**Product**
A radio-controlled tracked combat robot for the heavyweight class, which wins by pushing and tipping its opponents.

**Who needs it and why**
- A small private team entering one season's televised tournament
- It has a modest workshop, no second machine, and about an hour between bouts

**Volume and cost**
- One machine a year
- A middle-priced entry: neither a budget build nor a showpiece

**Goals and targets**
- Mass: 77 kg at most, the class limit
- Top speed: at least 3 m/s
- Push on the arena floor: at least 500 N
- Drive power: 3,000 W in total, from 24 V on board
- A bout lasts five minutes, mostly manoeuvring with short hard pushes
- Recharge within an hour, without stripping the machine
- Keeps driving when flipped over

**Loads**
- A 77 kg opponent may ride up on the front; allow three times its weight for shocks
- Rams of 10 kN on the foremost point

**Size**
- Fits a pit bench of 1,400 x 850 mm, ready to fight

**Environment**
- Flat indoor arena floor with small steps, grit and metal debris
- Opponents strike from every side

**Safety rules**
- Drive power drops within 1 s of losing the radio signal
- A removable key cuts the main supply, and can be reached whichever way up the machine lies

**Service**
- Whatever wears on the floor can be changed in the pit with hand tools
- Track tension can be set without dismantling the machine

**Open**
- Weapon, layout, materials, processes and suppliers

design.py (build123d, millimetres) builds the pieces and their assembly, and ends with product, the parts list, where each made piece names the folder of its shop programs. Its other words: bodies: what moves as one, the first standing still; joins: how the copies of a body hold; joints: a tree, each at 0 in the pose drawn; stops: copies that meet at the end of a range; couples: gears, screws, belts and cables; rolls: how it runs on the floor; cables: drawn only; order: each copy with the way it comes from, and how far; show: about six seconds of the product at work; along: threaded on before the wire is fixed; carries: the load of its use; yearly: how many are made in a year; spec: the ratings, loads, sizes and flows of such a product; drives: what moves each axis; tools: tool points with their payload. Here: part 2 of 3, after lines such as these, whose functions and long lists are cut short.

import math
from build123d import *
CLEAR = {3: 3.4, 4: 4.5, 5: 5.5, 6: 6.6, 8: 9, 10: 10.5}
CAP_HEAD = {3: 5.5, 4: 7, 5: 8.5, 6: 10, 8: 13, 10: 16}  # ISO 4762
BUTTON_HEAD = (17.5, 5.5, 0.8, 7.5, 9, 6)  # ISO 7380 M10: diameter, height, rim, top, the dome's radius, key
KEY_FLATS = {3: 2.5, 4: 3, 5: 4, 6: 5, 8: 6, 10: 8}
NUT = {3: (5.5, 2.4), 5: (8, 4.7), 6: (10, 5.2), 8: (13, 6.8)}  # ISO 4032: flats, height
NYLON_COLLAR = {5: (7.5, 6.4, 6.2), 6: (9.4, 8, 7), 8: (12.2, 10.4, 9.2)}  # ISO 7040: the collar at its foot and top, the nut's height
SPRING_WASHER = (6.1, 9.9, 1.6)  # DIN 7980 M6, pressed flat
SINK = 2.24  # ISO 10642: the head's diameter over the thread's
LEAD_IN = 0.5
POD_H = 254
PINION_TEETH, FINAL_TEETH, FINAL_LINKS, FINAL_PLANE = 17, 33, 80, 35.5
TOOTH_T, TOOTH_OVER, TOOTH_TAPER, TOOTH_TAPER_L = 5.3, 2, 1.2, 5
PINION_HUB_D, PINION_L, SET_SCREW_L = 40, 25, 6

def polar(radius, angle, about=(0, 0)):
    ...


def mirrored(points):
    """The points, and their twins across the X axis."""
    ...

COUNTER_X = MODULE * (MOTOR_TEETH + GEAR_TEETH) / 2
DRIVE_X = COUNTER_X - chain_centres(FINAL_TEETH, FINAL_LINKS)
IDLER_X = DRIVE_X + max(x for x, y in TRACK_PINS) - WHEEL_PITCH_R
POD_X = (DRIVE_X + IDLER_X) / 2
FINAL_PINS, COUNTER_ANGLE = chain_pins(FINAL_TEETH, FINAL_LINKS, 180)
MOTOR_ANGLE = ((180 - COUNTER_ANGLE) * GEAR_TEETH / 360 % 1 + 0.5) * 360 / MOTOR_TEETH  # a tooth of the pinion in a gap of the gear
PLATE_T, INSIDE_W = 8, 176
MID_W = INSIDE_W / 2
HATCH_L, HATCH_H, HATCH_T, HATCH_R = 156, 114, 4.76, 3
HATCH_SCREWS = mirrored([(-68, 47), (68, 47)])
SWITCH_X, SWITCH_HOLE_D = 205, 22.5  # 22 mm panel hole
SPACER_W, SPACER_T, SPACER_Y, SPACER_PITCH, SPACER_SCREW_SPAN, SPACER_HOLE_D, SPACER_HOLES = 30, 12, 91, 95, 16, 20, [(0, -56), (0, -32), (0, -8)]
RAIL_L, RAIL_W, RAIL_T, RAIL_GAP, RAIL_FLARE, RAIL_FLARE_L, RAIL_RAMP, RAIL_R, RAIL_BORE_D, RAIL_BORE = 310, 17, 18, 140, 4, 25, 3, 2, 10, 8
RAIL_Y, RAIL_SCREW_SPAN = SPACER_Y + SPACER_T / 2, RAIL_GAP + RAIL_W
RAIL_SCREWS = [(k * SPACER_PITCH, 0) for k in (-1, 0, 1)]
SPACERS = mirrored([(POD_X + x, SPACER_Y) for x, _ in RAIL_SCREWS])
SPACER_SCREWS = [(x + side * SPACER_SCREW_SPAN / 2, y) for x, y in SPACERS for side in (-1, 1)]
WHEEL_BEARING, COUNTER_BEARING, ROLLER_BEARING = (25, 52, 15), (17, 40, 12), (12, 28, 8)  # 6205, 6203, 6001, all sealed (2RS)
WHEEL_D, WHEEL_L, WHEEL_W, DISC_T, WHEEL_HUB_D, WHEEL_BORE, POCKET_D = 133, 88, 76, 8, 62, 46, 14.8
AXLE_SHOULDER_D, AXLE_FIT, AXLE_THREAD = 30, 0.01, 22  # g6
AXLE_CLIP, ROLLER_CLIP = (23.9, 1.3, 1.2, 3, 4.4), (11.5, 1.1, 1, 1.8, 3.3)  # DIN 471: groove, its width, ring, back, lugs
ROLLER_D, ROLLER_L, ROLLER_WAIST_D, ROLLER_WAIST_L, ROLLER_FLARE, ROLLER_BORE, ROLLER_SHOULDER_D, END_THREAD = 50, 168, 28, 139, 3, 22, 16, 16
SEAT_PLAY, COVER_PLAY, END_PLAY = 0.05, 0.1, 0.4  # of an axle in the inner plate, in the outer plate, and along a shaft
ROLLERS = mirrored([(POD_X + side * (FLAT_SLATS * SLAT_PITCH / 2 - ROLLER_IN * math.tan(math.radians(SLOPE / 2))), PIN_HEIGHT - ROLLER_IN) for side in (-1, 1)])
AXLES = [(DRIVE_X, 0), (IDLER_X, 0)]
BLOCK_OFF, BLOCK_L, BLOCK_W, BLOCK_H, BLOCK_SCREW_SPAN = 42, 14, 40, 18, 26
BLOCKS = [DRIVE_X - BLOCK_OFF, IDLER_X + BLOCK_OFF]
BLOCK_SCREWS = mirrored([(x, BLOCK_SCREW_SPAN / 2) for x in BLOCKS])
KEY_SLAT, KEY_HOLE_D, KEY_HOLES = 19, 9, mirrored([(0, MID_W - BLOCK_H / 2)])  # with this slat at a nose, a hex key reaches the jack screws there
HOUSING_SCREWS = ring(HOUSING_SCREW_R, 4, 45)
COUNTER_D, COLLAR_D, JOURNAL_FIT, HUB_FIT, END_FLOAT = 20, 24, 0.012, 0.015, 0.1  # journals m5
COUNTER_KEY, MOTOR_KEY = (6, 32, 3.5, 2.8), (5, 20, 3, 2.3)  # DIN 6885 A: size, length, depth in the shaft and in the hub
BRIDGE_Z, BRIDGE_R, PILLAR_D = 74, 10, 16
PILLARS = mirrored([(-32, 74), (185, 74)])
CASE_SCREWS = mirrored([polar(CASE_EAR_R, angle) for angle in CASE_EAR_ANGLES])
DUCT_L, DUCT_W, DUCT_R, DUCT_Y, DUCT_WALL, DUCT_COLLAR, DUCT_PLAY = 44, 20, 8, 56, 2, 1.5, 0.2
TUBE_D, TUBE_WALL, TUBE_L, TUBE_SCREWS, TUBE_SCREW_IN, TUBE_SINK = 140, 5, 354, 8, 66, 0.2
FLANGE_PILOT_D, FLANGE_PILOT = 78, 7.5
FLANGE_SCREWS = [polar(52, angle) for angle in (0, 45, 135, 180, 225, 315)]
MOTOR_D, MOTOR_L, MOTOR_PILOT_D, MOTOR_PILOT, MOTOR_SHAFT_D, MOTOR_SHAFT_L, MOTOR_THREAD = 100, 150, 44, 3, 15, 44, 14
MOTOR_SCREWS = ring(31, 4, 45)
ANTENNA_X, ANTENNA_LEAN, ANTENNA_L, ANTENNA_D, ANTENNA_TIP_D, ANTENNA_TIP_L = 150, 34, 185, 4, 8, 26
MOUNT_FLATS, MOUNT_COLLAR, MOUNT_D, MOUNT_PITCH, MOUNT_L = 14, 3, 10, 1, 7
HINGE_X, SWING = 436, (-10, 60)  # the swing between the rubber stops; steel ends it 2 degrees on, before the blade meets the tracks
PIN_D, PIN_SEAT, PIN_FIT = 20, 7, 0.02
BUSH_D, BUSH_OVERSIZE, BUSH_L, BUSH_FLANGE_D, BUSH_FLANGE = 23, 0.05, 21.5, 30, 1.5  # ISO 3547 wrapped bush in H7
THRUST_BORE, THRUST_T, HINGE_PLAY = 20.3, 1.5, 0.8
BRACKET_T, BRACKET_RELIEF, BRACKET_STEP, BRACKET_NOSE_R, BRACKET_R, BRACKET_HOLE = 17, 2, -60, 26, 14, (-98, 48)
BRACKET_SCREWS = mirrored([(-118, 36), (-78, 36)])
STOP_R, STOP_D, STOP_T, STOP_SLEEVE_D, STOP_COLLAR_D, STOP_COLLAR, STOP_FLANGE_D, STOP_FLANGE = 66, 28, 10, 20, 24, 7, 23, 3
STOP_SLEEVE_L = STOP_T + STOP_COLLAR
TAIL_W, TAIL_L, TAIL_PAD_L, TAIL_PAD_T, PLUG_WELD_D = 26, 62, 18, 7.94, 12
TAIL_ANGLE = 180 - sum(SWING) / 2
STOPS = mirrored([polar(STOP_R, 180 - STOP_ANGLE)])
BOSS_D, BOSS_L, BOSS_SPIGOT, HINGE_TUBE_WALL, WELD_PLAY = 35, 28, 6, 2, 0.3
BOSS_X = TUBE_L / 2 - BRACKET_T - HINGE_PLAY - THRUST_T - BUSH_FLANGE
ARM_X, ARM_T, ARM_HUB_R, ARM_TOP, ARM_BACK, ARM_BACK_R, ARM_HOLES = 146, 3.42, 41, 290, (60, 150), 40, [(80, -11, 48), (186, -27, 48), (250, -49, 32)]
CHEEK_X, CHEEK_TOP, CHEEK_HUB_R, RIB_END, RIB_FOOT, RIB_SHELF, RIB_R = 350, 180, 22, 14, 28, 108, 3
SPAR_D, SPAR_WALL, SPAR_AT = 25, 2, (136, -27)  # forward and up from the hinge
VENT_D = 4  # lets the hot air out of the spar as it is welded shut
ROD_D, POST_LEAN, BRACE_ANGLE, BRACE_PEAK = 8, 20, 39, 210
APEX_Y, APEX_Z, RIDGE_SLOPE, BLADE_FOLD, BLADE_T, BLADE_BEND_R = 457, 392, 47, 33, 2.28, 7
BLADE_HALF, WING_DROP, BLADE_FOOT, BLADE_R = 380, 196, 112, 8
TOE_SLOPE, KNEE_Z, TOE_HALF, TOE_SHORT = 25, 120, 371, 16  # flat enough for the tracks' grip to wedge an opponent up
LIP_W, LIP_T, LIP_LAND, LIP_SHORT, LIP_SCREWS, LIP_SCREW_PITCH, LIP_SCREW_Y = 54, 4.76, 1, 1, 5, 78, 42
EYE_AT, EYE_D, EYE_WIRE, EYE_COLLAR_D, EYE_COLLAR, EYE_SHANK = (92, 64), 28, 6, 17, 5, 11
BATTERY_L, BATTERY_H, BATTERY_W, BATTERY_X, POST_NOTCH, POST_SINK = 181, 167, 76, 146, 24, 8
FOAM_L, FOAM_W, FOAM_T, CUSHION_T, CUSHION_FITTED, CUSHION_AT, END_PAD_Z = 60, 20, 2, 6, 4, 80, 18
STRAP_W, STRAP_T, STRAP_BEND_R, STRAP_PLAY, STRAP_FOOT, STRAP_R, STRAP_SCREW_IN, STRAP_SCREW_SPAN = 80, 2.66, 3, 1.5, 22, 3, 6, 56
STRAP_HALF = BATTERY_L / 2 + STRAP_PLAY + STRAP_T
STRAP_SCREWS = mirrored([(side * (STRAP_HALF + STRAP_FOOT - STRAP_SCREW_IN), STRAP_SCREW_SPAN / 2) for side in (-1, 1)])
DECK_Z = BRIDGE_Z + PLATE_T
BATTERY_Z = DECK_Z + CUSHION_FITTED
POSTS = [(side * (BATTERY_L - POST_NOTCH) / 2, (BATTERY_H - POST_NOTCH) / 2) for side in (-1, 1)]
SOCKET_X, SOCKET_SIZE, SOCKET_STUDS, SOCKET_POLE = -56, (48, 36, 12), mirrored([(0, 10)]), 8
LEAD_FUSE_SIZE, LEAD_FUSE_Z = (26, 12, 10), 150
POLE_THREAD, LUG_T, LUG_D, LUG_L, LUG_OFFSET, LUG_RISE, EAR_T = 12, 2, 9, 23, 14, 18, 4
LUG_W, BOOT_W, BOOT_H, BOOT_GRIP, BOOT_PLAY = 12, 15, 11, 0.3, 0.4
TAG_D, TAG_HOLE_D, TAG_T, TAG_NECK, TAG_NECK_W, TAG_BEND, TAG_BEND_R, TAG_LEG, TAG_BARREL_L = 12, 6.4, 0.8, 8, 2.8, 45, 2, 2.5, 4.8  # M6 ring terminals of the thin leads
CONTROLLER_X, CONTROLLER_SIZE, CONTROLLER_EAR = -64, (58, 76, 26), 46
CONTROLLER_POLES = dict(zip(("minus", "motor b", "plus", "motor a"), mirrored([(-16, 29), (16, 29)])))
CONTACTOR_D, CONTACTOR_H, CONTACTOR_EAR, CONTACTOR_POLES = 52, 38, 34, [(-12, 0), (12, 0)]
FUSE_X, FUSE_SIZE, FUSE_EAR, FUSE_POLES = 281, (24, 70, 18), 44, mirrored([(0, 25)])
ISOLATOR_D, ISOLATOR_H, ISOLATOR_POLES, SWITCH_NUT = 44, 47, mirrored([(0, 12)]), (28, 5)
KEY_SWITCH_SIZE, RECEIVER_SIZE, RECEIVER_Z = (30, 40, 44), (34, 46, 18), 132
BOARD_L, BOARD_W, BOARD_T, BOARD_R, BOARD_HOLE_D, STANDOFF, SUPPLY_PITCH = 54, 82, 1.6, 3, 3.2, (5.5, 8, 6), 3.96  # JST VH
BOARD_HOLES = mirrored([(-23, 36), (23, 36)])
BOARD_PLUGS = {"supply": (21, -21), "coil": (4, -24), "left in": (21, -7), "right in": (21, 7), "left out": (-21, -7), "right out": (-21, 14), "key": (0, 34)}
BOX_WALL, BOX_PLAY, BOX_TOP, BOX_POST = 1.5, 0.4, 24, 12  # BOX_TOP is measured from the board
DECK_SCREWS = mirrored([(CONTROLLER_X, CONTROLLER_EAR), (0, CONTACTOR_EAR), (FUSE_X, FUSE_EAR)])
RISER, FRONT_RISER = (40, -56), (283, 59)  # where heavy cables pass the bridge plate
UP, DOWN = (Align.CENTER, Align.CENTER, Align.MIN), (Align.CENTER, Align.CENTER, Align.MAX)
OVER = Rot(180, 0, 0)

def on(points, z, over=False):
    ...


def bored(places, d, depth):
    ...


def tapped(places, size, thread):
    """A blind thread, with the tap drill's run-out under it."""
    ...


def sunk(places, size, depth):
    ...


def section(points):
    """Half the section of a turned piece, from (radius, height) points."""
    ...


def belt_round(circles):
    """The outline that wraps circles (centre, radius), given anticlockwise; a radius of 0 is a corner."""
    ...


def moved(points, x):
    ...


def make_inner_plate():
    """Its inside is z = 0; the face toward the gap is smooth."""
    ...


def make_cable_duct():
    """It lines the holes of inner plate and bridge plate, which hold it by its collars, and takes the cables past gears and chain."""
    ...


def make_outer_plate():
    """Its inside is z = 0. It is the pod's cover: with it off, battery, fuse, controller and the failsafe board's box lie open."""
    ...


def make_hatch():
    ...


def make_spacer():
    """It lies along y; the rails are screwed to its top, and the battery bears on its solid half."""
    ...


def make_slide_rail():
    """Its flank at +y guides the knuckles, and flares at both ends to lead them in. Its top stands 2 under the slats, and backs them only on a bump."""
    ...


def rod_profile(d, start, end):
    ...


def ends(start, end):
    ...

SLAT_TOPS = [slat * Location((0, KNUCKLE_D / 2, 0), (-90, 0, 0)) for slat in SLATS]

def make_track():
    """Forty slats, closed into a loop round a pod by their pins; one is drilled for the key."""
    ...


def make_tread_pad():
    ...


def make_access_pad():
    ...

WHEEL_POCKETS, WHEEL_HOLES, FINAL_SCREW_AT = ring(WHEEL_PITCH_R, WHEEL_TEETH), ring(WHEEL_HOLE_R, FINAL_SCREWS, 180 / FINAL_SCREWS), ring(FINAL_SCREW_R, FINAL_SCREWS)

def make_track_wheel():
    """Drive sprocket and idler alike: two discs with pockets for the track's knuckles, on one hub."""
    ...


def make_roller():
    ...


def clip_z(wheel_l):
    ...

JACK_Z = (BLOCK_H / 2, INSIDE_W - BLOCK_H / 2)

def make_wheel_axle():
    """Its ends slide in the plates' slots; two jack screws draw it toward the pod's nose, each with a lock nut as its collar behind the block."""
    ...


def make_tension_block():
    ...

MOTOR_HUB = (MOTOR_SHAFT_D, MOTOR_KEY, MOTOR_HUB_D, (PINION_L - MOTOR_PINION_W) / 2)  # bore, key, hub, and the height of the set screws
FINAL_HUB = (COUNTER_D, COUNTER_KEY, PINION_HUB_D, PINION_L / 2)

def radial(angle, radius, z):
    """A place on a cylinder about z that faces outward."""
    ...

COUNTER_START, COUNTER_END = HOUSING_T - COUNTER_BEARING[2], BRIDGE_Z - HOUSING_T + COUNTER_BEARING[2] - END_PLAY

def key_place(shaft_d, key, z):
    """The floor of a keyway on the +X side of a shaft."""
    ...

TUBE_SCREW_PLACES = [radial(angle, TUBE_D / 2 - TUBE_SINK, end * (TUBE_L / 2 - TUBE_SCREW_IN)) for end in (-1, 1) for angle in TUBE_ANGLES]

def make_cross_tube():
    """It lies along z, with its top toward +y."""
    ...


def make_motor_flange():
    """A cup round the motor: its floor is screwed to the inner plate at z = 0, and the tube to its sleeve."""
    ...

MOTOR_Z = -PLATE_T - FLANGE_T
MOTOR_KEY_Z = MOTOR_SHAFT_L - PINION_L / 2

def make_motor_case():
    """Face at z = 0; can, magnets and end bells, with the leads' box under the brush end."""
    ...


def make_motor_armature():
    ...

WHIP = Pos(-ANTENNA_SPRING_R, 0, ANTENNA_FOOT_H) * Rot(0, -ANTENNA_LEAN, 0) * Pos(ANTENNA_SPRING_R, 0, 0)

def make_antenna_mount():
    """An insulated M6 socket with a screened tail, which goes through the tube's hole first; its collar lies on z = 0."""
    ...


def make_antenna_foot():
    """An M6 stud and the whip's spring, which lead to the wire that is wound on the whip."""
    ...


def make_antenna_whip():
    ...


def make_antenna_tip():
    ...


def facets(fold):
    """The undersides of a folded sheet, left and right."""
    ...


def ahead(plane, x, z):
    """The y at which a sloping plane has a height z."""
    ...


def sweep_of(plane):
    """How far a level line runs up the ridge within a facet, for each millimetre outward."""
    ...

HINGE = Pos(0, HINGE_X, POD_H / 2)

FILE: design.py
BLADE = Pos(0, APEX_Y, APEX_Z) * Rot(-RIDGE_SLOPE, 0, 0)
FACETS = facets(BLADE_FOLD)
BLADE_UNDER = Plane(BLADE * FACETS[1])
BLADE_L = (BLADE_FOOT - BLADE_UNDER.origin.Z) / BLADE_UNDER.y_dir.Z
# The toe is folded so that its upper edge lies level along both facets of the blade; it laps over them, so that nothing catches on the way up.
TOE_FOLD = 2 * math.degrees(math.atan(math.tan(math.radians(BLADE_FOLD / 2)) * math.sin(math.radians(TOE_SLOPE)) / math.sin(math.radians(RIDGE_SLOPE))))
TOE_FACETS = facets(TOE_FOLD)
TOE_SEAT = (Rot(-TOE_SLOPE, 0, 0) * TOE_FACETS[1]).position
TOE = Pos(0, ahead(BLADE_UNDER.offset(BLADE_T), TOE_SEAT.X, KNEE_Z) - TOE_SEAT.Y, KNEE_Z - TOE_SEAT.Z) * Rot(-TOE_SLOPE, 0, 0)
TOE_UNDER = Plane(TOE * TOE_FACETS[1])
NOSE = -TOE_UNDER.offset(BLADE_T).origin.Z / TOE_UNDER.y_dir.Z  # down the toe's ridge to the floor
TOE_L = NOSE - TOE_SHORT
LIP_BEVEL = math.degrees(math.acos(TOE_UNDER.z_dir.Z))
LIP_HEEL = (LIP_T - LIP_LAND) / math.tan(math.radians(LIP_BEVEL))
LIP_SWEEP = math.degrees(math.atan(sweep_of(TOE_UNDER)))
LIP_L = TOE_HALF / math.cos(math.radians(LIP_SWEEP))
LIP_Y = NOSE + LIP_HEEL / math.cos(math.radians(LIP_SWEEP)) - TOE_HALF / 2 * sweep_of(TOE_UNDER)  # the middle of a lip's edge
LIPS = [Location((side * TOE_HALF / 2, LIP_Y, BLADE_T), 180 - side * LIP_SWEEP) for side in (-1, 1)]
LIP_HOLES = [((k - LIP_SCREWS // 2) * LIP_SCREW_PITCH, LIP_SCREW_Y) for k in range(LIP_SCREWS)]


def facet_outline(side, half, top, length, sweep, holes, hole_d):
    """One facet, from the edge of the fold outward: its outer edge begins so far down the ridge, and its lower edge is level."""
    with BuildSketch() as outline:
        Polygon(*[(0, 0), (side * half, top), (side * half, length - half * sweep), (0, length)][::side], align=None)
        fillet(outline.vertices().filter_by(lambda v: abs(v.X) > 1), BLADE_R)
        for hole in holes:
            with Locations(hole):
                Circle(hole_d / 2, mode=Mode.SUBTRACT)
    return outline.sketch


def blade_facet(side):
    return facet_outline(side, BLADE_HALF, WING_DROP, BLADE_L, sweep_of(BLADE_UNDER), [EYE_AT] if side > 0 else [], CLEAR[6])


def toe_facet(side):
    holes = [tuple((LIPS[side > 0] * Pos(x, y)).position)[:2] for x, y in LIP_HOLES]
    return facet_outline(side, TOE_HALF, -TOE_HALF * sweep_of(TOE_UNDER), TOE_L, sweep_of(TOE_UNDER), holes, CLEAR[5])


def folded_sheet(facet, fold, length):
    with BuildPart() as sheet:
        with BuildSketch(Plane(facets(fold)[0] * Rot(0, -90, 0))):
            Rectangle(BLADE_T, length, align=Align.MIN)
        revolve(axis=Axis.Y, revolution_arc=fold)
        for side, under in zip((-1, 1), facets(fold)):
            extrude(under * facet(side), BLADE_T, dir=Plane(under).z_dir)
    return sheet.part


def make_blade():
    return folded_sheet(blade_facet, BLADE_FOLD, BLADE_L)


def make_toe():
    return folded_sheet(toe_facet, TOE_FOLD, TOE_L)


def lip_outline():
    half, mitre = LIP_L / 2 - LIP_SHORT, LIP_W * math.tan(math.radians(LIP_SWEEP))
    with BuildSketch() as outline:
        Polygon((-half, 0), (half, 0), (half - mitre, LIP_W), (mitre - half, LIP_W), align=None)
        fillet(outline.vertices(), 2)
    return outline.sketch


def make_wear_lip():
    """The underside of its edge is ground to lie flat on the floor."""
    with BuildPart() as lip:
        extrude(lip_outline(), LIP_T)
        with BuildSketch(Plane.YZ):
            Polygon((0, 0), (LIP_HEEL, 0), (0, LIP_T - LIP_LAND), align=None)
        extrude(amount=LIP_L / 2, both=True, mode=Mode.SUBTRACT)
        sunk(on(LIP_HOLES, LIP_T), 5, LIP_T)
    return lip.part


def under(plane, x, z, back=0):
    """A corner of a rib at x, on the underside of blade or toe or so far behind it; measured from the hinge."""
    return ahead(plane, x + ARM_T, z) - back - HINGE_X, z - POD_H / 2


def rib_edge(x, top):
    """Up the toe, along a shelf under the blade's lower edge, and up the blade."""
    return [under(TOE_UNDER, x, RIB_FOOT, 2 * RIB_END), under(TOE_UNDER, x, RIB_FOOT), under(TOE_UNDER, x, RIB_SHELF), under(BLADE_UNDER, x, RIB_SHELF), under(BLADE_UNDER, x, top),
            under(BLADE_UNDER, x, top, RIB_END)]


def nearest(sketch, point):
    return sketch.vertices().sort_by_distance((*point, 0))[0]


def arm_outline():
    """About the hinge: a hub, a rib that runs under blade and toe, and a tail between the stops."""
    edge, back = rib_edge(ARM_X, ARM_TOP), under(BLADE_UNDER, ARM_X, ARM_BACK[1], ARM_BACK[0])
    with BuildSketch() as outline:
        add(belt_round([((0, 0), ARM_HUB_R), (edge[0], 0), (back, 0)]))
        Polygon(*edge, back, align=None)
        with Locations(polar(TAIL_L / 2, TAIL_ANGLE)):
            SlotCenterToCenter(TAIL_L, TAIL_W, rotation=TAIL_ANGLE)
        fillet(outline.vertices().filter_by(lambda v: v.X < -TAIL_W and math.hypot(v.X, v.Y) < ARM_HUB_R + 1), 4)
        fillet(nearest(outline, back), ARM_BACK_R)
        fillet(nearest(outline, edge[3]), RIB_R)
        for x, y, d in [(0, 0, BOSS_D + WELD_PLAY), (*SPAR_AT, SPAR_D + WELD_PLAY), *ARM_HOLES]:
            with Locations((x, y)):
                Circle(d / 2, mode=Mode.SUBTRACT)
    return outline.sketch


def make_plough_arm():
    with BuildPart() as arm:
        extrude(arm_outline(), ARM_T)
    return arm.part


def cheek_outline():
    """A rib near a wing's end, which hangs on the spar."""
    edge = rib_edge(CHEEK_X, CHEEK_TOP)
    with BuildSketch() as outline:
        add(belt_round([(SPAR_AT, CHEEK_HUB_R), (edge[0], 0), (edge[1], 0), (edge[2], 0), (edge[4], 0), (edge[5], 0)]))
        Polygon(edge[2], edge[4], edge[3], align=None, mode=Mode.SUBTRACT)
        fillet(nearest(outline, edge[3]), RIB_R)
        with Locations(SPAR_AT):
            Circle(VENT_D / 2, mode=Mode.SUBTRACT)
    return outline.sketch


def make_cheek():
    with BuildPart() as cheek:
        extrude(cheek_outline(), ARM_T)
    return cheek.part


def tail_pad_outline():
    with BuildSketch() as outline:
        SlotCenterToCenter(TAIL_PAD_L, TAIL_W)
        Circle(PLUG_WELD_D / 2, mode=Mode.SUBTRACT)
    return outline.sketch


def make_tail_pad():
    """It widens an arm's tail, so that this lands broadly on a stop's rubber ring and then on its steel collar."""
    with BuildPart() as pad:
        extrude(tail_pad_outline(), TAIL_PAD_T)
    return pad.part


def tube_of(d, wall, half):
    with BuildPart() as tube:
        with BuildSketch():
            Circle(d / 2)
            Circle(d / 2 - wall, mode=Mode.SUBTRACT)
        extrude(amount=half, both=True)
    return tube.part


def make_spar():
    """It runs through both arms, and carries the wings by the cheeks that close its ends."""
    return tube_of(SPAR_D, SPAR_WALL, CHEEK_X)


def boss_profile():
    out, spigot, bore, end = BOSS_D / 2, (BOSS_D - WELD_PLAY) / 2 - HINGE_TUBE_WALL, BUSH_D / 2, -BOSS_L - BOSS_SPIGOT
    return [(bore, -LEAD_IN), (bore + LEAD_IN, 0), (out - LEAD_IN, 0), (out, -LEAD_IN), (out, -BOSS_L), (spigot, -BOSS_L), (spigot, end + LEAD_IN), (spigot - LEAD_IN, end), (bore, end)]


def make_hinge_boss():
    with BuildPart() as boss:
        revolve(section(boss_profile()), Axis.Z)
    return boss.part


def make_hinge_tube():
    return tube_of(BOSS_D, HINGE_TUBE_WALL, BOSS_X - BOSS_L)


A_FRAME = HINGE * Rot(-POST_LEAN, 0, 0)
POST_MITRE = RIDGE_SLOPE - POST_LEAN
FOLD_SEAT = (BLADE_BEND_R - ROD_D / 2 * math.sin(math.radians(BLADE_FOLD / 2))) / math.cos(math.radians(BLADE_FOLD / 2))
POST_END = (FOLD_SEAT - Plane(BLADE).to_local_coords(HINGE.position).Z) / math.cos(math.radians(POST_MITRE))
BRACE_MITRE = 90 - BRACE_ANGLE
BRACE_ENDS = [x / math.sin(math.radians(BRACE_ANGLE)) for x in (ROD_D / 2, ARM_X)]


def mitred_rod(start, end, start_mitre, end_mitre):
    """A rod along z whose ends slope toward x."""
    with BuildPart() as rod:
        with Locations((0, 0, start - ROD_D)):
            Cylinder(ROD_D / 2, end - start + 2 * ROD_D, align=UP)
        split(bisect_by=Plane(Location((0, 0, start), (0, -start_mitre, 0))), keep=Keep.TOP)
        split(bisect_by=Plane(Location((0, 0, end), (0, -end_mitre, 0))), keep=Keep.BOTTOM)
    return rod.part


def make_ridge_post():
    return mitred_rod(BOSS_D / 2, POST_END, 0, POST_MITRE)


def make_brace():
    return mitred_rod(*BRACE_ENDS, BRACE_MITRE, BRACE_MITRE)


def bracket_outline():
    rear = [(at, BRACKET_R) for at in BRACKET_SCREWS[:2]]
    return belt_round([((0, 0), BRACKET_NOSE_R), (STOPS[0], BRACKET_R), *rear, (STOPS[1], BRACKET_R)])


def make_hinge_bracket():
    """It lies on the inner plate at z = 0, and is stepped back where the track passes it. With its screws out, the plough draws off forward."""
    with BuildPart() as bracket:
        extrude(bracket_outline(), -BRACKET_T)
        with Locations((BRACKET_STEP, 0, 0)):
            Box(POD_H, POD_H, BRACKET_RELIEF, align=(Align.MIN, Align.CENTER, Align.MAX), mode=Mode.SUBTRACT)
        bored(on(STOPS, 0), 10, BRACKET_T)
        sunk(on(BRACKET_SCREWS, -BRACKET_T, True), 8, BRACKET_T)
        bored(on([(BRACKET_HOLE[0], 0)], 0), BRACKET_HOLE[1], BRACKET_T)
        bored(on([(0, 0)], -BRACKET_T, True), PIN_D + SEAT_PLAY, PIN_SEAT)
        sunk(on([(0, 0)], -BRACKET_RELIEF), 8, BRACKET_T)
    return bracket.part


PIN_HALF = TUBE_L / 2 - BRACKET_T + PIN_SEAT
PIN = rod_profile(PIN_D - PIN_FIT, -PIN_HALF, PIN_HALF)


def make_hinge_pin():
    with BuildPart() as pin:
        revolve(section(PIN), Axis.Z)
        tapped(ends(-PIN_HALF, PIN_HALF), 8, AXLE_THREAD)
    return pin.part


def make_ring(bore, outside, height):
    with BuildPart() as washer:
        with BuildSketch():
            Circle(outside / 2)
            Circle(bore / 2, mode=Mode.SUBTRACT)
        extrude(amount=height)
    return washer.part


def make_stop_ring():
    return make_ring(STOP_SLEEVE_D + SEAT_PLAY, STOP_D, STOP_T)


def stop_sleeve_profile():
    bore, body, flange, collar = CLEAR[10] / 2, STOP_SLEEVE_D / 2, STOP_FLANGE_D / 2, STOP_COLLAR_D / 2
    return [(bore, -STOP_FLANGE), (flange - LEAD_IN, -STOP_FLANGE), (flange, LEAD_IN - STOP_FLANGE), (flange, 0), (body, 0), (body, STOP_T), (collar, STOP_T), (collar, STOP_SLEEVE_L - LEAD_IN),
            (collar - LEAD_IN, STOP_SLEEVE_L), (bore, STOP_SLEEVE_L)]


def make_stop_sleeve():
    """Its screw clamps it to the bracket. The rubber ring is stretched over its flange; its collar takes the blow once the ring's wall has given by half."""
    with BuildPart() as sleeve:
        revolve(section(stop_sleeve_profile()), Axis.Z)
    return sleeve.part


def make_hinge_bush():
    bore, out, flange, end = (PIN_D + SEAT_PLAY) / 2, (BUSH_D + BUSH_OVERSIZE) / 2, BUSH_FLANGE_D / 2, BUSH_FLANGE - BUSH_L
    with BuildPart() as bush:
        revolve(section([(bore, end), (out - LEAD_IN, end), (out, end + LEAD_IN), (out, 0), (flange, 0), (flange, BUSH_FLANGE), (bore, BUSH_FLANGE)]), Axis.Z)
    return bush.part


def make_eye_bolt():
    with BuildPart() as eye:
        Cylinder(3, EYE_SHANK, align=DOWN)
        Cylinder(EYE_COLLAR_D / 2, EYE_COLLAR, align=UP)
        with Locations((0, 0, EYE_D / 2 + 2)):
            Torus((EYE_D - EYE_WIRE) / 2, EYE_WIRE / 2, rotation=(90, 0, 0))
    return eye.part


# ---- Batteries and electrics
STRAP_TOP = CUSHION_FITTED + BATTERY_W


def make_battery_strap():
    """A hat whose feet lie on z = 0."""
    inside, outside, foot = STRAP_HALF - STRAP_T, STRAP_HALF, STRAP_HALF + STRAP_FOOT
    half = [(inside, STRAP_TOP), (inside, 0), (foot, 0), (foot, STRAP_T), (outside, STRAP_T), (outside, STRAP_TOP + STRAP_T)]
    with BuildPart() as strap:
        with BuildSketch(Plane.XZ) as hat:
            Polygon(*half, *[(-x, z) for x, z in half[::-1]], align=None)
            for corners, radius in ((half[0::4], STRAP_BEND_R), (half[1::4], STRAP_BEND_R + STRAP_T)):
                fillet(hat.vertices().filter_by(lambda v: any(math.dist((abs(v.X), v.Y), corner) < 0.01 for corner in corners)), radius)
        extrude(amount=STRAP_W / 2, both=True)
        fillet(strap.edges().filter_by(Axis.Z).filter_by(lambda edge: abs(edge.center().X) > foot - 1), STRAP_R)
        bored(on(STRAP_SCREWS, STRAP_T), CLEAR[5], STRAP_T)
        bored(on(moved(SOCKET_STUDS, SOCKET_X), STRAP_TOP + STRAP_T), 3, STRAP_T)
    return strap.part


def foam_outline():
    with BuildSketch() as outline:
        RectangleRounded(FOAM_W, FOAM_L, 2)
    return outline.sketch


def make_foam_pad():
    with BuildPart() as pad:
        extrude(foam_outline(), FOAM_T)
    return pad.part


def make_battery_cushion():
    with BuildPart() as cushion:
        extrude(foam_outline(), CUSHION_T)
    return cushion.part


def board_outline():
    with BuildSketch() as outline:
        RectangleRounded(BOARD_L, BOARD_W, BOARD_R)
    return outline.sketch


def make_failsafe_board():
    with BuildPart() as board:
        extrude(board_outline(), BOARD_T)
        bored(on(BOARD_HOLES, BOARD_T), BOARD_HOLE_D, BOARD_T)
    return board.part


def box_room(more, z):
    """The failsafe board's outline, or so much more all round."""
    with BuildSketch(Plane.XY.offset(z)) as outline:
        RectangleRounded(BOARD_L + 2 * more, BOARD_W + 2 * more, BOARD_R)
    return outline.sketch


def make_board_box():
    """Its corner posts stand on the board at z = 0, and its walls reach down to the bridge plate. It keeps metal chips off the board."""
    foot = DUCT_PLAY - STANDOFF[1] - BOARD_T
    with BuildPart() as box:
        extrude(box_room(BOX_PLAY + BOX_WALL, foot), BOX_TOP - foot)
        extrude(box_room(BOX_PLAY, foot), -foot, mode=Mode.SUBTRACT)
        with BuildSketch():
            RectangleRounded(BOARD_L + 2 * BOX_PLAY, BOARD_W + 2 * BOX_PLAY, BOARD_R)
            with Locations(*BOARD_HOLES):
                Rectangle(BOX_POST, BOX_POST, mode=Mode.SUBTRACT)
        extrude(amount=BOX_TOP - BOX_WALL, mode=Mode.SUBTRACT)
        bored(on(BOARD_HOLES, BOX_TOP), CLEAR[3], BOX_TOP)
        for name, (x, up) in BOARD_PLUGS.items():
            pins, d = ((-SUPPLY_PITCH / 2, SUPPLY_PITCH / 2), 2) if name == "supply" else ((0,), 4 if name in ("coil", "key") else 3)
            bored(on([(x, up + pin) for pin in pins], BOX_TOP), d + BOX_PLAY, BOX_WALL)
    return box.part


def poles(points, z):
    """Threaded holes for M6 terminal screws."""
    bored(on(points, z), 6, POLE_THREAD)


def ears(reach):
    """A base with a hole for an M4 screw at each end."""
    with BuildSketch() as base:
        SlotCenterToCenter(2 * reach, 12, rotation=90)
        with Locations(*mirrored([(0, reach)])):
            Circle(CLEAR[4] / 2, mode=Mode.SUBTRACT)
    return base.sketch


def make_battery():
    with BuildPart() as battery:
        Box(BATTERY_L, BATTERY_H, BATTERY_W, align=UP)
        fillet(battery.edges().filter_by(Axis.Y), 3)
        with Locations(*on(POSTS, BATTERY_W)):
            Box(POST_NOTCH, POST_NOTCH, POST_SINK, align=DOWN, mode=Mode.SUBTRACT)
        poles(POSTS, BATTERY_W - POST_SINK)
    return battery.part


FAN, FAN_H, FAN_HUB_D, SERVO_SOCKET_X, SERVO_SOCKET, COIL_AT, COIL_BLOCK = 40, 10, 18, 25, (5, 11, 6), (-2, 20), (10, 6, 6)


def make_speed_controller():
    """Battery poles at one end, motor poles at the other, a fan between them and a servo socket beside it on top."""
    with BuildPart() as controller:
        Box(*CONTROLLER_SIZE, align=UP)
        fillet(controller.edges().filter_by(Axis.Z), 4)
        extrude(ears(CONTROLLER_EAR), EAR_T)
        with BuildSketch(Plane.XY.offset(CONTROLLER_SIZE[2])):
            RectangleRounded(FAN, FAN, 4)
            Circle(FAN / 2 - 1.5, mode=Mode.SUBTRACT)
            Circle(FAN_HUB_D / 2)
            with PolarLocations(FAN / 2 - 6.5, 7):
                Rectangle(FAN / 2 - 7, 1.5, rotation=25)
        extrude(amount=FAN_H)
        with Locations((SERVO_SOCKET_X, 0, CONTROLLER_SIZE[2])):
            Box(*SERVO_SOCKET, align=UP)
        poles(CONTROLLER_POLES.values(), CONTROLLER_SIZE[2])
    return controller.part


def make_contactor():
    with BuildPart() as contactor:
        Cylinder(CONTACTOR_D / 2, CONTACTOR_H, align=UP)
        fillet(contactor.edges().sort_by(Axis.Z)[-1], 2)
        extrude(ears(CONTACTOR_EAR), EAR_T)
        with Locations((*COIL_AT, CONTACTOR_H)):
            Box(*COIL_BLOCK, align=UP)
        poles(CONTACTOR_POLES, CONTACTOR_H)
    return contactor.part


def make_fuse():
    with BuildPart() as fuse:
        Box(*FUSE_SIZE, align=UP)
        fillet(fuse.edges().filter_by(Axis.Z), 4)
        extrude(ears(FUSE_EAR), EAR_T)
        with Locations((0, 0, FUSE_SIZE[2])):
            Box(8, 14, 3, align=UP)
        poles(FUSE_POLES, FUSE_SIZE[2])
    return fuse.part


NECK_D, NECK_L, KEY_SIZE, KEY_SHANK, KEY_PIN = 22, 16, (5, 20, 18), (10, 14), (3, 15)


def make_isolator():
    """Its shoulder lies on the inside of the plate at z = 0."""
    with BuildPart() as isolator:
        Cylinder(ISOLATOR_D / 2, ISOLATOR_H, align=UP)
        Cylinder(NECK_D / 2, NECK_L, align=DOWN)
        bored([Pos(0, 0, -NECK_L) * OVER], KEY_SHANK[0] + END_FLOAT, KEY_SHANK[1] + 1)
        bored([Pos(0, 0, KEY_SHANK[1] - 1.5 * KEY_PIN[0] - END_FLOAT - NECK_L) * OVER], KEY_PIN[1] + 1, KEY_PIN[0] + 1)
        poles(ISOLATOR_POLES, ISOLATOR_H)
    return isolator.part


def make_key_switch():
    with BuildPart() as switch:
        Box(*KEY_SWITCH_SIZE, align=UP)
        fillet(switch.edges().filter_by(Axis.Z), 3)
        Cylinder(NECK_D / 2, NECK_L, align=DOWN)
        with Locations((0, 0, -NECK_L)):
            Box(2, 8, 10, align=UP, mode=Mode.SUBTRACT)
    return switch.part


def make_isolator_key():
    with BuildPart() as key:
        Cylinder(KEY_SHANK[0] / 2, KEY_SHANK[1], align=DOWN)
        with Locations((0, 0, KEY_PIN[0] - KEY_SHANK[1])):
            Cylinder(KEY_PIN[0] / 2, KEY_PIN[1], rotation=(90, 0, 0))
        Cylinder(NECK_D / 2 - 4, 4, align=UP)
        with BuildSketch(Plane.YZ):
            with Locations((0, 2 + KEY_SIZE[2] / 2)):
                RectangleRounded(*KEY_SIZE[1:], 4)
        extrude(amount=KEY_SIZE[0] / 2, both=True)
    return key.part


def make_block(size):
    with BuildPart() as block:
        Box(*size, align=UP)
        fillet(block.edges().filter_by(Axis.Y), 3)
    return block.part


def make_charge_socket():
    with BuildPart() as socket:
        Box(*SOCKET_SIZE, align=UP)
        with Locations(*[Pos(-SOCKET_SIZE[0] / 2 + 6, y, SOCKET_SIZE[2]) for y in (-SOCKET_POLE, SOCKET_POLE)]):
            Box(8, 8, 9, align=DOWN, mode=Mode.SUBTRACT)
        bored(on(SOCKET_STUDS, SOCKET_SIZE[2]), CLEAR[3], SOCKET_SIZE[2])
    return socket.part


def lug_palm(reach):
    with BuildSketch() as palm:
        with Locations((reach / 2, 0)):
            SlotCenterToCenter(reach, LUG_W)
        Circle(CLEAR[6] / 2, mode=Mode.SUBTRACT)
    return palm.sketch


def make_straight_lug():
    with BuildPart() as lug:
        extrude(lug_palm(LUG_L - LUG_D), LUG_T)
        with BuildSketch(Plane.YZ.offset(LUG_L)):
            with Locations((0, LUG_D / 2 + 0.1)):
                Circle(LUG_D / 2)
        extrude(amount=LUG_D - LUG_L)
    return lug.part


def make_angled_lug():
    with BuildPart() as lug:
        extrude(lug_palm(LUG_OFFSET), LUG_T)
        with Locations((LUG_OFFSET, 0, 0)):
            Cylinder(LUG_D / 2, LUG_RISE, align=UP)
    return lug.part


TAG_RISE = Pos(TAG_NECK, 0, TAG_BEND_R) * Rot(0, -TAG_BEND, 0) * Pos(0, 0, -TAG_BEND_R)  # the end of the bend, with x along the barrel


def make_ring_terminal(barrel_d):
    """It lies on a heavy lug, under the washer. Its neck passes under the boot, and its barrel rises beside it."""
    with BuildPart() as terminal:
        with BuildSketch():
            Circle(TAG_D / 2)
            Rectangle(TAG_NECK, TAG_NECK_W, align=(Align.MIN, Align.CENTER))
            Circle(TAG_HOLE_D / 2, mode=Mode.SUBTRACT)
        extrude(amount=TAG_T)
        revolve(terminal.faces().sort_by(Axis.X)[-1], Axis((TAG_NECK, 0, TAG_BEND_R), (0, -1, 0)), TAG_BEND)
        with Locations(TAG_RISE):
            Box(TAG_LEG + TAG_T, TAG_NECK_W, TAG_T, align=(Align.MIN, Align.CENTER, Align.MIN))
        with Locations(TAG_RISE * Location((TAG_LEG, 0, barrel_d / 2), (0, 90, 0))):
            Cylinder(barrel_d / 2, TAG_BARREL_L, align=UP)
    return terminal.part


def make_boot(straight):
    """It covers a lug and its screw, and grips the screw's head. The cable leaves by its end, or by its top."""
    with BuildPart() as boot:
        for width, height, mode in ((BOOT_W, BOOT_H, Mode.ADD), (LUG_W + BOOT_PLAY, LUG_T + BOOT_PLAY, Mode.SUBTRACT)):
            with BuildSketch():
                with Locations((LUG_OFFSET / 2, 0)):
                    SlotCenterToCenter(LUG_OFFSET, width)
            extrude(amount=height, mode=mode)
        fillet(boot.edges().group_by(Axis.Z)[-1], 1.5)
        bored([OVER], SPRING_WASHER[1] + BOOT_PLAY, LUG_T + SPRING_WASHER[2])
        bored([OVER], CAP_HEAD[6] - BOOT_GRIP, LUG_T + SPRING_WASHER[2] + 6)
        if straight:
            with Locations((LUG_L + BOOT_PLAY, 0, 0)):
                Box(LUG_L - LUG_D + 2 * BOOT_PLAY, LUG_D + BOOT_PLAY, LUG_D + BOOT_PLAY, align=(Align.MAX, Align.CENTER, Align.MIN), mode=Mode.SUBTRACT)
        else:
            bored([Pos(LUG_OFFSET, 0, BOOT_H)], LUG_D + BOOT_PLAY, BOOT_H)
    return boot.part


# ---- Standard parts
def hex_socket(flats, z):
    with BuildSketch(Plane.XY.offset(z)) as socket:
        RegularPolygon(flats / 2, 6, major_radius=False)
    return socket.sketch


def make_cap_screw(size, length):
    with BuildPart() as screw:
        Cylinder(size / 2, length, align=DOWN)
        Cylinder(CAP_HEAD[size] / 2, size, align=UP)
        extrude(hex_socket(KEY_FLATS[size], size), -0.55 * size, mode=Mode.SUBTRACT)
    return screw.part


def make_sunk_screw(size, length):
    with BuildPart() as screw:
        Cylinder(size / 2, length, align=DOWN)
        Cone(size / 2, SINK * size / 2, (SINK - 1) * size / 2, align=DOWN)
        extrude(hex_socket(KEY_FLATS[size] - 1, 0), -0.44 * size, mode=Mode.SUBTRACT)
    return screw.part

def make_button_screw(size, length):
    """Its low head lets the plough's braces swing past the stops."""
    d, height, rim, top, dome, key = BUTTON_HEAD
    with BuildPart() as screw:
        Cylinder(size / 2, length, align=DOWN)
        with BuildSketch(Plane.XZ):
            with BuildLine():
                Polyline((top / 2, height), (0, height), (0, 0), (d / 2, 0), (d / 2, rim))
                RadiusArc((top / 2, height), (d / 2, rim), dome)
            make_face()
        revolve(axis=Axis.Z)
        extrude(hex_socket(key, height), -0.55 * height, mode=Mode.SUBTRACT)
    return screw.part


def make_set_screw(size, length):
    with BuildPart() as screw:
        Cylinder(size / 2, length, align=DOWN)
        extrude(hex_socket(size / 2, 0), -0.4 * length, mode=Mode.SUBTRACT)
    return screw.part


def make_nut(size, flats, height):
    with BuildPart() as nut:
        extrude(hex_socket(flats, 0), height)
        bored([Pos(0, 0, height)], size, height)
    return nut.part


def make_lock_nut(size):
    (flats, height), (collar_d, top_d, over) = NUT[size], NYLON_COLLAR[size]
    with BuildPart() as nut:
        extrude(hex_socket(flats, 0), height)
        with Locations((0, 0, height)):
            Cone(collar_d / 2, top_d / 2, over - height, align=UP)
        bored([Pos(0, 0, over)], size, over)
    return nut.part


def make_standoff():
    flats, height, stud = STANDOFF
    with BuildPart() as standoff:
        extrude(hex_socket(flats, 0), height)
        Cylinder(1.5, stud, align=DOWN)
        bored([Pos(0, 0, height)], 3, stud)
    return standoff.part


def make_stud():
    with BuildPart() as stud:
        Cylinder(1.5, 18, align=UP)
    return stud.part


def make_key(key):
    with BuildPart() as part:
        with BuildSketch():
            SlotOverall(key[1], key[0])
        extrude(amount=key[0])
    return part.part


def make_circlip(clip):
    groove, _, thick, back, lugs = clip
    with BuildPart() as part:
        with BuildSketch():
            with Locations((0, 0.2 * back)):
                Circle(groove / 2 + 0.8 * back)
            Rectangle(3 * lugs, groove / 2 + 0.7 * lugs, align=(Align.CENTER, Align.MAX))
            Circle(groove / 2 + lugs, mode=Mode.INTERSECT)
            Circle(groove / 2, mode=Mode.SUBTRACT)
            Rectangle(lugs, groove, align=(Align.CENTER, Align.MAX), mode=Mode.SUBTRACT)
        extrude(amount=thick)
    return part.part


def make_bearing_ring(bearing, outer):
    bore, outside, width = bearing
    race = bore + 0.32 * (outside - bore)
    return make_ring(race + 0.5, outside, width) if outer else make_ring(bore, race, width)


# ---- Where each copy stands
SIDES = (-1, 1)
POD_Z = TUBE_L / 2 + PLATE_T
PODS = [Plane((side * POD_Z, 0, POD_H / 2), x_dir=(0, 1, 0), z_dir=(side, 0, 0)).location for side in SIDES]
TUBE = Pos(-POD_Z, 0, 0) * PODS[1]
OUTSIDE_Z = INSIDE_W + PLATE_T


def pods(*places):
    return [pod * place for pod in PODS for place in places]


def upright(side, x, z, over=False):
    """A place in one pod whose Y points up, whichever way the pod lies."""
    return PODS[side > 0] * Pos(x, 0, z) * Rot(0, 0, 0 if side > 0 else 180) * (Rot(0, 180, 0) if over else Rot(0, 0, 0))


def spot(side, x, up, z):
    """A point in one pod: forward, up from the middle, and outward."""
    return Vector(side * (POD_Z + z), x, POD_H / 2 + up)


def lug_place(side, x, up, z, way):
    """A lug on a pole; way is the angle of its barrel from forward toward up."""
    return Plane(spot(side, x, up, z), x_dir=(0, *polar(1, way)), z_dir=(side, 0, 0)).location


def on_unit(place, x, y):
    """Forward and up in its pod, of a point of a unit."""
    at = (place * Pos(x, y)).position
    return at.Y, at.Z - POD_H / 2


COUNTER = Pos(COUNTER_X, 0, 0) * Rot(0, 0, COUNTER_ANGLE)
ARMATURE = Rot(0, 0, MOTOR_ANGLE)
MOTOR_PINION = ARMATURE * Pos(0, 0, MOTOR_Z + MOTOR_SHAFT_L - PINION_L)
FINAL_PINION = COUNTER * Pos(0, 0, FINAL_PLANE)
DRIVE = Pos(DRIVE_X, 0, 0) * Rot(0, 0, 180)
BLOCK_PLACES = [Location((x, 0, 0), turn) for x, turn in zip(BLOCKS, (180, 0))]  # their x points to the nose
RAILS = [Location((POD_X, side * RAIL_Y, MID_W), (-90 * side, 0, 0)) * Rot(0, 0, turn) * Pos(0, -RAIL_SCREW_SPAN / 2, 0) for side in (1, -1) for turn in (0, 180)]
BRACKET = Pos(HINGE_X, 0, -PLATE_T)
HINGE_ENDS = [HINGE * Rot(0, 90 * side, 0) for side in SIDES]
RIBS = Pos(0, HINGE_X, 0) * TUBE  # forward, up and to the right from the hinge's middle
LIP_PLACES = [TOE * facet * lip for facet, lip in zip(TOE_FACETS, LIPS)]
EYE = BLADE * FACETS[1] * Pos(*EYE_AT)
MOUNT = Pos(ANTENNA_X, 0, (POD_H + TUBE_D) / 2)
ANTENNA = MOUNT * Pos(0, 0, MOUNT_COLLAR)
STRAP = Pos(BATTERY_X, 0, DECK_Z)
SOCKET = STRAP * Pos(SOCKET_X, 0, STRAP_TOP + STRAP_T)
RECEIVER = PODS[1] * Location((BATTERY_X - STRAP_HALF, 0, RECEIVER_Z), (0, -90, 0)) * Rot(0, 0, 90)
LEAD_FUSES = [*pods(STRAP * Pos(0, SOCKET_POLE, STRAP_TOP + STRAP_T)), Plane(spot(-1, BATTERY_X - STRAP_HALF, 0, LEAD_FUSE_Z), x_dir=(0, 0, 1), z_dir=(0, -1, 0)).location]
CONTROLLERS, CONTACTOR = {side: upright(side, CONTROLLER_X, DECK_Z) for side in SIDES}, upright(-1, 0, DECK_Z)  # both controllers have their battery poles up
BOARD_Z = DECK_Z + STANDOFF[1]
POST_Z, CONTROLLER_Z, CONTACTOR_Z, FUSE_Z = BATTERY_Z + BATTERY_W - POST_SINK, DECK_Z + CONTROLLER_SIZE[2], DECK_Z + CONTACTOR_H, DECK_Z + FUSE_SIZE[2]
REAR_POST, FRONT_POST = moved(POSTS, BATTERY_X)
POST_LEAD_DROP, FUSE_LUG_WAY = 16, 230
STRAIGHT_LUGS = {
    **{("rear post", side): lug_place(side, *REAR_POST, POST_Z, 180 + POST_LEAD_DROP) for side in SIDES},
    **{("front post", side): lug_place(side, *FRONT_POST, POST_Z, -POST_LEAD_DROP) for side in SIDES},
    "isolator in": lug_place(-1, SWITCH_X, ISOLATOR_POLES[0][1], ISOLATOR_H, math.degrees(math.atan2(FRONT_RISER[1] - ISOLATOR_POLES[0][1], FRONT_RISER[0] - SWITCH_X))),
    "isolator out": lug_place(-1, SWITCH_X, ISOLATOR_POLES[1][1], ISOLATOR_H, 270),
}
ANGLED_LUGS = {
    **{(name, side): CONTROLLERS[side] * Location((x, y, CONTROLLER_SIZE[2]), math.copysign(90, y)) for side in SIDES for name, (x, y) in CONTROLLER_POLES.items()},
    **{(name, side): lug_place(side, FUSE_X, end * side * FUSE_POLES[0][1], FUSE_Z, end * side * FUSE_LUG_WAY) for side in SIDES for name, end in (("fuse in", 1), ("fuse out", -1))},
    "contactor in": lug_place(-1, *CONTACTOR_POLES[1], CONTACTOR_Z, 60),
    "contactor out": lug_place(-1, *CONTACTOR_POLES[0], CONTACTOR_Z, 90),
    "contactor out 2": lug_place(-1, *CONTACTOR_POLES[0], CONTACTOR_Z + LUG_T, 270),
    "minus 2": CONTROLLERS[1] * Location((*CONTROLLER_POLES["minus"], CONTROLLER_SIZE[2] + LUG_T), 170),
}
ANGLED_TOPS = {name: place for name, place in ANGLED_LUGS.items() if name not in ("contactor out", ("minus", 1))}
TOP_LUGS = {**STRAIGHT_LUGS, **ANGLED_TOPS}


def tag_place(name, way):
    """A ring terminal on the top lug of a pole; way is the angle of its neck from forward toward up."""
    palm = Plane(TOP_LUGS[name]).offset(LUG_T)
    return Plane(palm.origin, x_dir=(0, *polar(1, way)), z_dir=palm.z_dir).location


SUPPLY_TAGS = {name: tag_place(name, way) for name, way in (("contactor in", 270), ("minus 2", 345))}
CHARGE_TAGS = {(post, side): tag_place((post, side), way) for post, way in (("rear post", 315), ("front post", 225)) for side in SIDES}  # toward the corner of the post's notch
TAGS = {**SUPPLY_TAGS, **CHARGE_TAGS}
WASHER_SEATS = [TAGS[name] * Pos(0, 0, TAG_T) if name in TAGS else lug * Pos(0, 0, LUG_T) for name, lug in TOP_LUGS.items()]


def boots(lugs):
    """A boot comes down on the pole, or on the ring terminal where there is one."""
    return [lug * Pos(0, 0, LUG_T + TAG_T) if name in TAGS else lug for name, lug in lugs.items()]


def bearings(points, length, bearing):
    return pods(*[Pos(x, y, z) for x, y in points for z in (MID_W - length / 2, MID_W + length / 2 - bearing[2])])


def set_screws(pinion, bore, key, hub_d, z):
    return pods(pinion * radial(0, bore / 2 - key[2] + key[0] + SET_SCREW_L, z), pinion * radial(90, bore / 2 + SET_SCREW_L, z))


def plate_screws(points):
    return pods(*on(points, -PLATE_T, True), *on(points, OUTSIDE_Z))


AT = {
    "Cross tube": [TUBE],
    "Motor flange": pods(Pos(0, 0, -PLATE_T)),
    "Motor case": [upright(side, 0, MOTOR_Z) for side in SIDES],
    "Motor armature": pods(ARMATURE * Pos(0, 0, MOTOR_Z)),
    "Motor screw": pods(*on(MOTOR_SCREWS, FLANGE_PILOT - PLATE_T)),
    "Tube screw": [TUBE * place for place in TUBE_SCREW_PLACES],
    "Flange screw": pods(*on(FLANGE_SCREWS, 0)),
    "Antenna mount": [MOUNT],
    "Antenna foot": [ANTENNA],
    "Antenna whip": [ANTENNA * WHIP],
    "Antenna tip": [ANTENNA * WHIP * Pos(0, 0, ANTENNA_L - ANTENNA_TIP_L)],
    "Inner plate": pods(Pos(0, 0, 0)),
    "Cable duct": pods(*on(mirrored([(0, DUCT_Y)]), 0)),
    "Outer plate": pods(Pos(0, 0, INSIDE_W)),
    "Hatch": pods(Pos(POD_X, 0, OUTSIDE_Z)),
    "Hatch screw": pods(*on(moved(HATCH_SCREWS, POD_X), OUTSIDE_Z + HATCH_T)),
    "Spacer": pods(*[Location((x, y, MID_W), (90, 0, 0)) for x, y in SPACERS]),
    "Spacer screw": plate_screws(SPACER_SCREWS),
    "Slide rail": pods(*RAILS),
    "Rail screw": pods(*[rail * place for rail in RAILS for place in on(RAIL_SCREWS, RAIL_T - RAIL_BORE)]),
    "Track": pods(Pos(DRIVE_X, 0, MID_W)),
    "Tread pad": pods(*[Pos(DRIVE_X, 0, MID_W) * top for k, top in enumerate(SLAT_TOPS) if k != KEY_SLAT]),
    "Access pad": pods(Pos(DRIVE_X, 0, MID_W) * SLAT_TOPS[KEY_SLAT]),
    "Track wheel": pods(DRIVE * Pos(0, 0, MID_W), Pos(IDLER_X, 0, MID_W)),
    "Wheel bearing inner ring": bearings(AXLES, WHEEL_L, WHEEL_BEARING),
    "Wheel bearing outer ring": bearings(AXLES, WHEEL_L, WHEEL_BEARING),
    "Wheel axle": pods(*on(AXLES, 0)),
    "Axle circlip": pods(*on(AXLES, clip_z(WHEEL_L))),
    "Tension block": pods(*BLOCK_PLACES, *[block * Pos(0, 0, INSIDE_W) * OVER for block in BLOCK_PLACES]),
    "Block screw": plate_screws(BLOCK_SCREWS),
    "Jack screw": pods(*[block * Location((BLOCK_L / 2, 0, z), (0, 90, 0)) for z in JACK_Z for block in BLOCK_PLACES]),
    "Jack nut": pods(*[block * Location((-BLOCK_L / 2, 0, z), (0, -90, 0)) for z in JACK_Z for block in BLOCK_PLACES]),
    "Roller": pods(*on(ROLLERS, MID_W)),
    "Roller bearing inner ring": bearings(ROLLERS, ROLLER_L, ROLLER_BEARING),
    "Roller bearing outer ring": bearings(ROLLERS, ROLLER_L, ROLLER_BEARING),
    "Roller axle": pods(*on(ROLLERS, 0)),
    "Roller circlip": pods(*on(ROLLERS, clip_z(ROLLER_L))),
    "Roller screw": plate_screws(ROLLERS),
    "Motor key": pods(ARMATURE * key_place(MOTOR_SHAFT_D, MOTOR_KEY, MOTOR_KEY_Z + MOTOR_Z)),
    "Motor pinion": pods(MOTOR_PINION),
    "Motor pinion screw": set_screws(MOTOR_PINION, *MOTOR_HUB),
    "Gear case": pods(Pos(COUNTER_X, 0, 0)),
    "Case screw": pods(*on(moved(CASE_SCREWS, COUNTER_X), EAR_T)),
    "Countershaft gear": pods(COUNTER),
    "Countershaft": pods(COUNTER),
    "Countershaft key": pods(COUNTER * key_place(COUNTER_D, COUNTER_KEY, FINAL_PLANE)),
    "Final pinion": pods(FINAL_PINION),
    "Final pinion screw": set_screws(FINAL_PINION, *FINAL_HUB),
    "Final chain": pods(Pos(DRIVE_X, 0, FINAL_PLANE)),
    "Final chain wheel": pods(DRIVE * Pos(0, 0, FINAL_PLANE)),
    "Chain wheel screw": pods(*[DRIVE * place for place in on(FINAL_SCREW_AT, FINAL_PLANE - TOOTH_T / 2, True)]),
    "Bearing housing": pods(Pos(COUNTER_X, 0, 0), Pos(COUNTER_X, 0, BRIDGE_Z) * OVER),
    "Housing screw": pods(*on(moved(HOUSING_SCREWS, COUNTER_X), -PLATE_T, True), *on(moved(HOUSING_SCREWS, COUNTER_X), DECK_Z)),
    "Countershaft bearing inner ring": pods(Pos(COUNTER_X, 0, COUNTER_START), Pos(COUNTER_X, 0, COUNTER_END - COUNTER_BEARING[2])),
    "Countershaft bearing outer ring": pods(Pos(COUNTER_X, 0, COUNTER_START), Pos(COUNTER_X, 0, COUNTER_END - COUNTER_BEARING[2])),
    "Pillar": pods(*on(PILLARS, 0)),
    "Pillar screw": pods(*on(PILLARS, -PLATE_T, True), *on(PILLARS, DECK_Z)),
    "Bridge plate": pods(Pos(0, 0, BRIDGE_Z)),
    "Battery": [upright(side, BATTERY_X, BATTERY_Z) for side in SIDES],
    "Battery cushion": pods(*[Pos(BATTERY_X + side * CUSHION_AT, 0, DECK_Z) for side in SIDES]),
    "Foam pad": pods(*[Location((x, math.copysign(abs(y) - SPACER_T / 2, y), BATTERY_Z + BATTERY_W / 2), (math.copysign(90, y), 0, 0)) for x, y in SPACERS[2:]],
                     *[STRAP * Location((end * (STRAP_HALF - STRAP_T), 0, END_PAD_Z), (0, -90 * end, 0)) for end in SIDES]),
    "Battery strap": pods(STRAP),
    "Strap screw": pods(*[STRAP * place for place in on(STRAP_SCREWS, STRAP_T)]),
    "Charge socket": pods(SOCKET),
    "Socket stud": pods(*[SOCKET * place for place in on(SOCKET_STUDS, -STRAP_T)]),
    "Socket nut": pods(*[SOCKET * place for place in on(SOCKET_STUDS, SOCKET_SIZE[2])]),
    "Charge fuse": LEAD_FUSES[:2],
    "Lead fuse": LEAD_FUSES[2:],
    "Speed controller": list(CONTROLLERS.values()),
    "Controller screw": pods(*on(DECK_SCREWS[:2], DECK_Z + EAR_T)),
    "Contactor": [CONTACTOR],
    "Contactor screw": [PODS[0] * place for place in on(DECK_SCREWS[2:4], DECK_Z + EAR_T)],
    "Fuse": [upright(side, FUSE_X, DECK_Z) for side in SIDES],
    "Holder screw": pods(*on(DECK_SCREWS[4:], DECK_Z + EAR_T)),
    "Isolator": [upright(-1, SWITCH_X, 0)],
    "Isolator key": [upright(-1, SWITCH_X, -NECK_L, True)],
    "Key switch": [upright(1, SWITCH_X, 0)],
    "Switch nut": pods(Pos(SWITCH_X, 0, -PLATE_T) * OVER),
    "Straight lug": list(STRAIGHT_LUGS.values()),
    "Angled lug": list(ANGLED_LUGS.values()),
    "Supply ring terminal": list(SUPPLY_TAGS.values()),
    "Charge ring terminal": list(CHARGE_TAGS.values()),
    "Terminal washer": WASHER_SEATS,
    "Terminal screw": [seat * Pos(0, 0, SPRING_WASHER[2]) for seat in WASHER_SEATS],
    "Straight boot": boots(STRAIGHT_LUGS),
    "Angled boot": boots(ANGLED_TOPS),
    "Receiver pad": [RECEIVER * Rot(0, 0, 90)],
    "Receiver": [RECEIVER * Pos(0, 0, FOAM_T)],
    "Board standoff": [PODS[1] * place for place in on(BOARD_HOLES, DECK_Z)],
    "Failsafe board": [PODS[1] * Pos(0, 0, BOARD_Z)],
    "Hole plug": [PODS[1] * place for place in on(DECK_SCREWS[2:4], DECK_Z)],  # the contactor's holes, which this pod doesn't use
    "Board box": [PODS[1] * Pos(0, 0, BOARD_Z + BOARD_T)],
    "Board screw": [PODS[1] * place for place in on(BOARD_HOLES, BOARD_Z + BOARD_T + BOX_TOP)],
    "Hinge bracket": pods(BRACKET),
    "Bracket screw": pods(*[BRACKET * place for place in on(BRACKET_SCREWS, -BRACKET_T, True)]),
    "Stop ring": pods(*[BRACKET * place for place in on(STOPS, -BRACKET_T - STOP_SLEEVE_L)]),
    "Stop sleeve": pods(*[BRACKET * place for place in on(STOPS, -BRACKET_T - STOP_SLEEVE_L)]),
    "Stop screw": pods(*[BRACKET * place for place in on(STOPS, -BRACKET_T - STOP_SLEEVE_L - STOP_FLANGE, True)]),
    "Hinge pin": HINGE_ENDS[1:],
    "Pin screw": pods(BRACKET * Pos(0, 0, -BRACKET_RELIEF)),
    "Thrust washer": [end * Pos(0, 0, TUBE_L / 2 - BRACKET_T - THRUST_T) for end in HINGE_ENDS],
    "Hinge bush": [end * Pos(0, 0, BOSS_X) for end in HINGE_ENDS],
    "Hinge boss": [end * Pos(0, 0, BOSS_X) for end in HINGE_ENDS],
    "Hinge tube": HINGE_ENDS[1:],
    "Plough arm": [RIBS * Pos(0, 0, x) for x in (-ARM_X - ARM_T, ARM_X)],
    "Tail pad": [RIBS * Location((*polar(TAIL_L - TAIL_PAD_L / 2, TAIL_ANGLE), x), TAIL_ANGLE) for x in (-ARM_X - ARM_T - TAIL_PAD_T, ARM_X + ARM_T)],
    "Spar": [RIBS * Pos(*SPAR_AT)],
    "Cheek": [RIBS * Pos(0, 0, x) for x in (-CHEEK_X - ARM_T, CHEEK_X)],
    "Ridge post": [A_FRAME * Rot(0, 0, -90)],
    "Brace": [A_FRAME * Pos(0, 0, BRACE_PEAK) * Rot(0, 0, turn) * Rot(0, 180 - BRACE_ANGLE, 0) for turn in (180, 0)],
    "Blade": [BLADE],
    "Toe": [TOE],
    "Wear lip": LIP_PLACES,
    "Lip screw": [lip * place for lip in LIP_PLACES for place in on(LIP_HOLES, LIP_T)],
    "Lip nut": [lip * place for lip in LIP_PLACES for place in on(LIP_HOLES, -BLADE_T, True)],
    "Eye bolt": [EYE * Pos(0, 0, BLADE_T)],
    "Eye nut": [EYE * OVER],
}


def copies(name, piece):
    return [place * piece for place in AT[name]]


if __name__ == "__main__":
    assembly = Compound(children=[
        *copies("Cross tube", make_cross_tube()),  # Cross tube
        *copies("Motor flange", make_motor_flange()),  # Motor flange
        *copies("Motor case", make_motor_case()),  # Motor case
        *copies("Motor armature", make_motor_armature()),  # Motor armature
        *copies("Motor screw", make_cap_screw(6, 35)),  # Motor screw
        *copies("Tube screw", make_sunk_screw(5, 12)),  # Tube screw
        *copies("Flange screw", make_sunk_screw(8, 20)),  # Flange screw
        *copies("Antenna mount", make_antenna_mount()),  # Antenna mount
        *copies("Antenna foot", make_antenna_foot()),  # Antenna foot
        *copies("Antenna whip", make_antenna_whip()),  # Antenna whip
        *copies("Antenna tip", make_antenna_tip()),  # Antenna tip
        *copies("Inner plate", make_inner_plate()),  # Inner plate
        *copies("Cable duct", make_cable_duct()),  # Cable duct
        *copies("Outer plate", make_outer_plate()),  # Outer plate
        *copies("Hatch", make_hatch()),  # Hatch
        *copies("Hatch screw", make_sunk_screw(5, 12)),  # Hatch screw
        *copies("Spacer", make_spacer()),  # Spacer
        *copies("Spacer screw", make_sunk_screw(6, 20)),  # Spacer screw
        *copies("Slide rail", make_slide_rail()),  # Slide rail
        *copies("Rail screw", make_cap_screw(5, 20)),  # Rail screw
        *copies("Track", make_track()),  # Track
        *copies("Tread pad", make_tread_pad()),  # Tread pad
        *copies("Access pad", make_access_pad()),  # Access pad
        *copies("Track wheel", make_track_wheel()),  # Track wheel
        *copies("Wheel bearing inner ring", make_bearing_ring(WHEEL_BEARING, False)),  # Wheel bearing inner ring
        *copies("Wheel bearing outer ring", make_bearing_ring(WHEEL_BEARING, True)),  # Wheel bearing outer ring
        *copies("Wheel axle", make_wheel_axle()),  # Wheel axle
        *copies("Axle circlip", make_circlip(AXLE_CLIP)),  # Axle circlip
        *copies("Tension block", make_tension_block()),  # Tension block
        *copies("Block screw", make_sunk_screw(6, 20)),  # Block screw
        *copies("Jack screw", make_cap_screw(8, 65)),  # Jack screw
        *copies("Jack nut", make_lock_nut(8)),  # Jack nut
        *copies("Roller", make_roller()),  # Roller
        *copies("Roller bearing inner ring", make_bearing_ring(ROLLER_BEARING, False)),  # Roller bearing inner ring
        *copies("Roller bearing outer ring", make_bearing_ring(ROLLER_BEARING, True)),  # Roller bearing outer ring
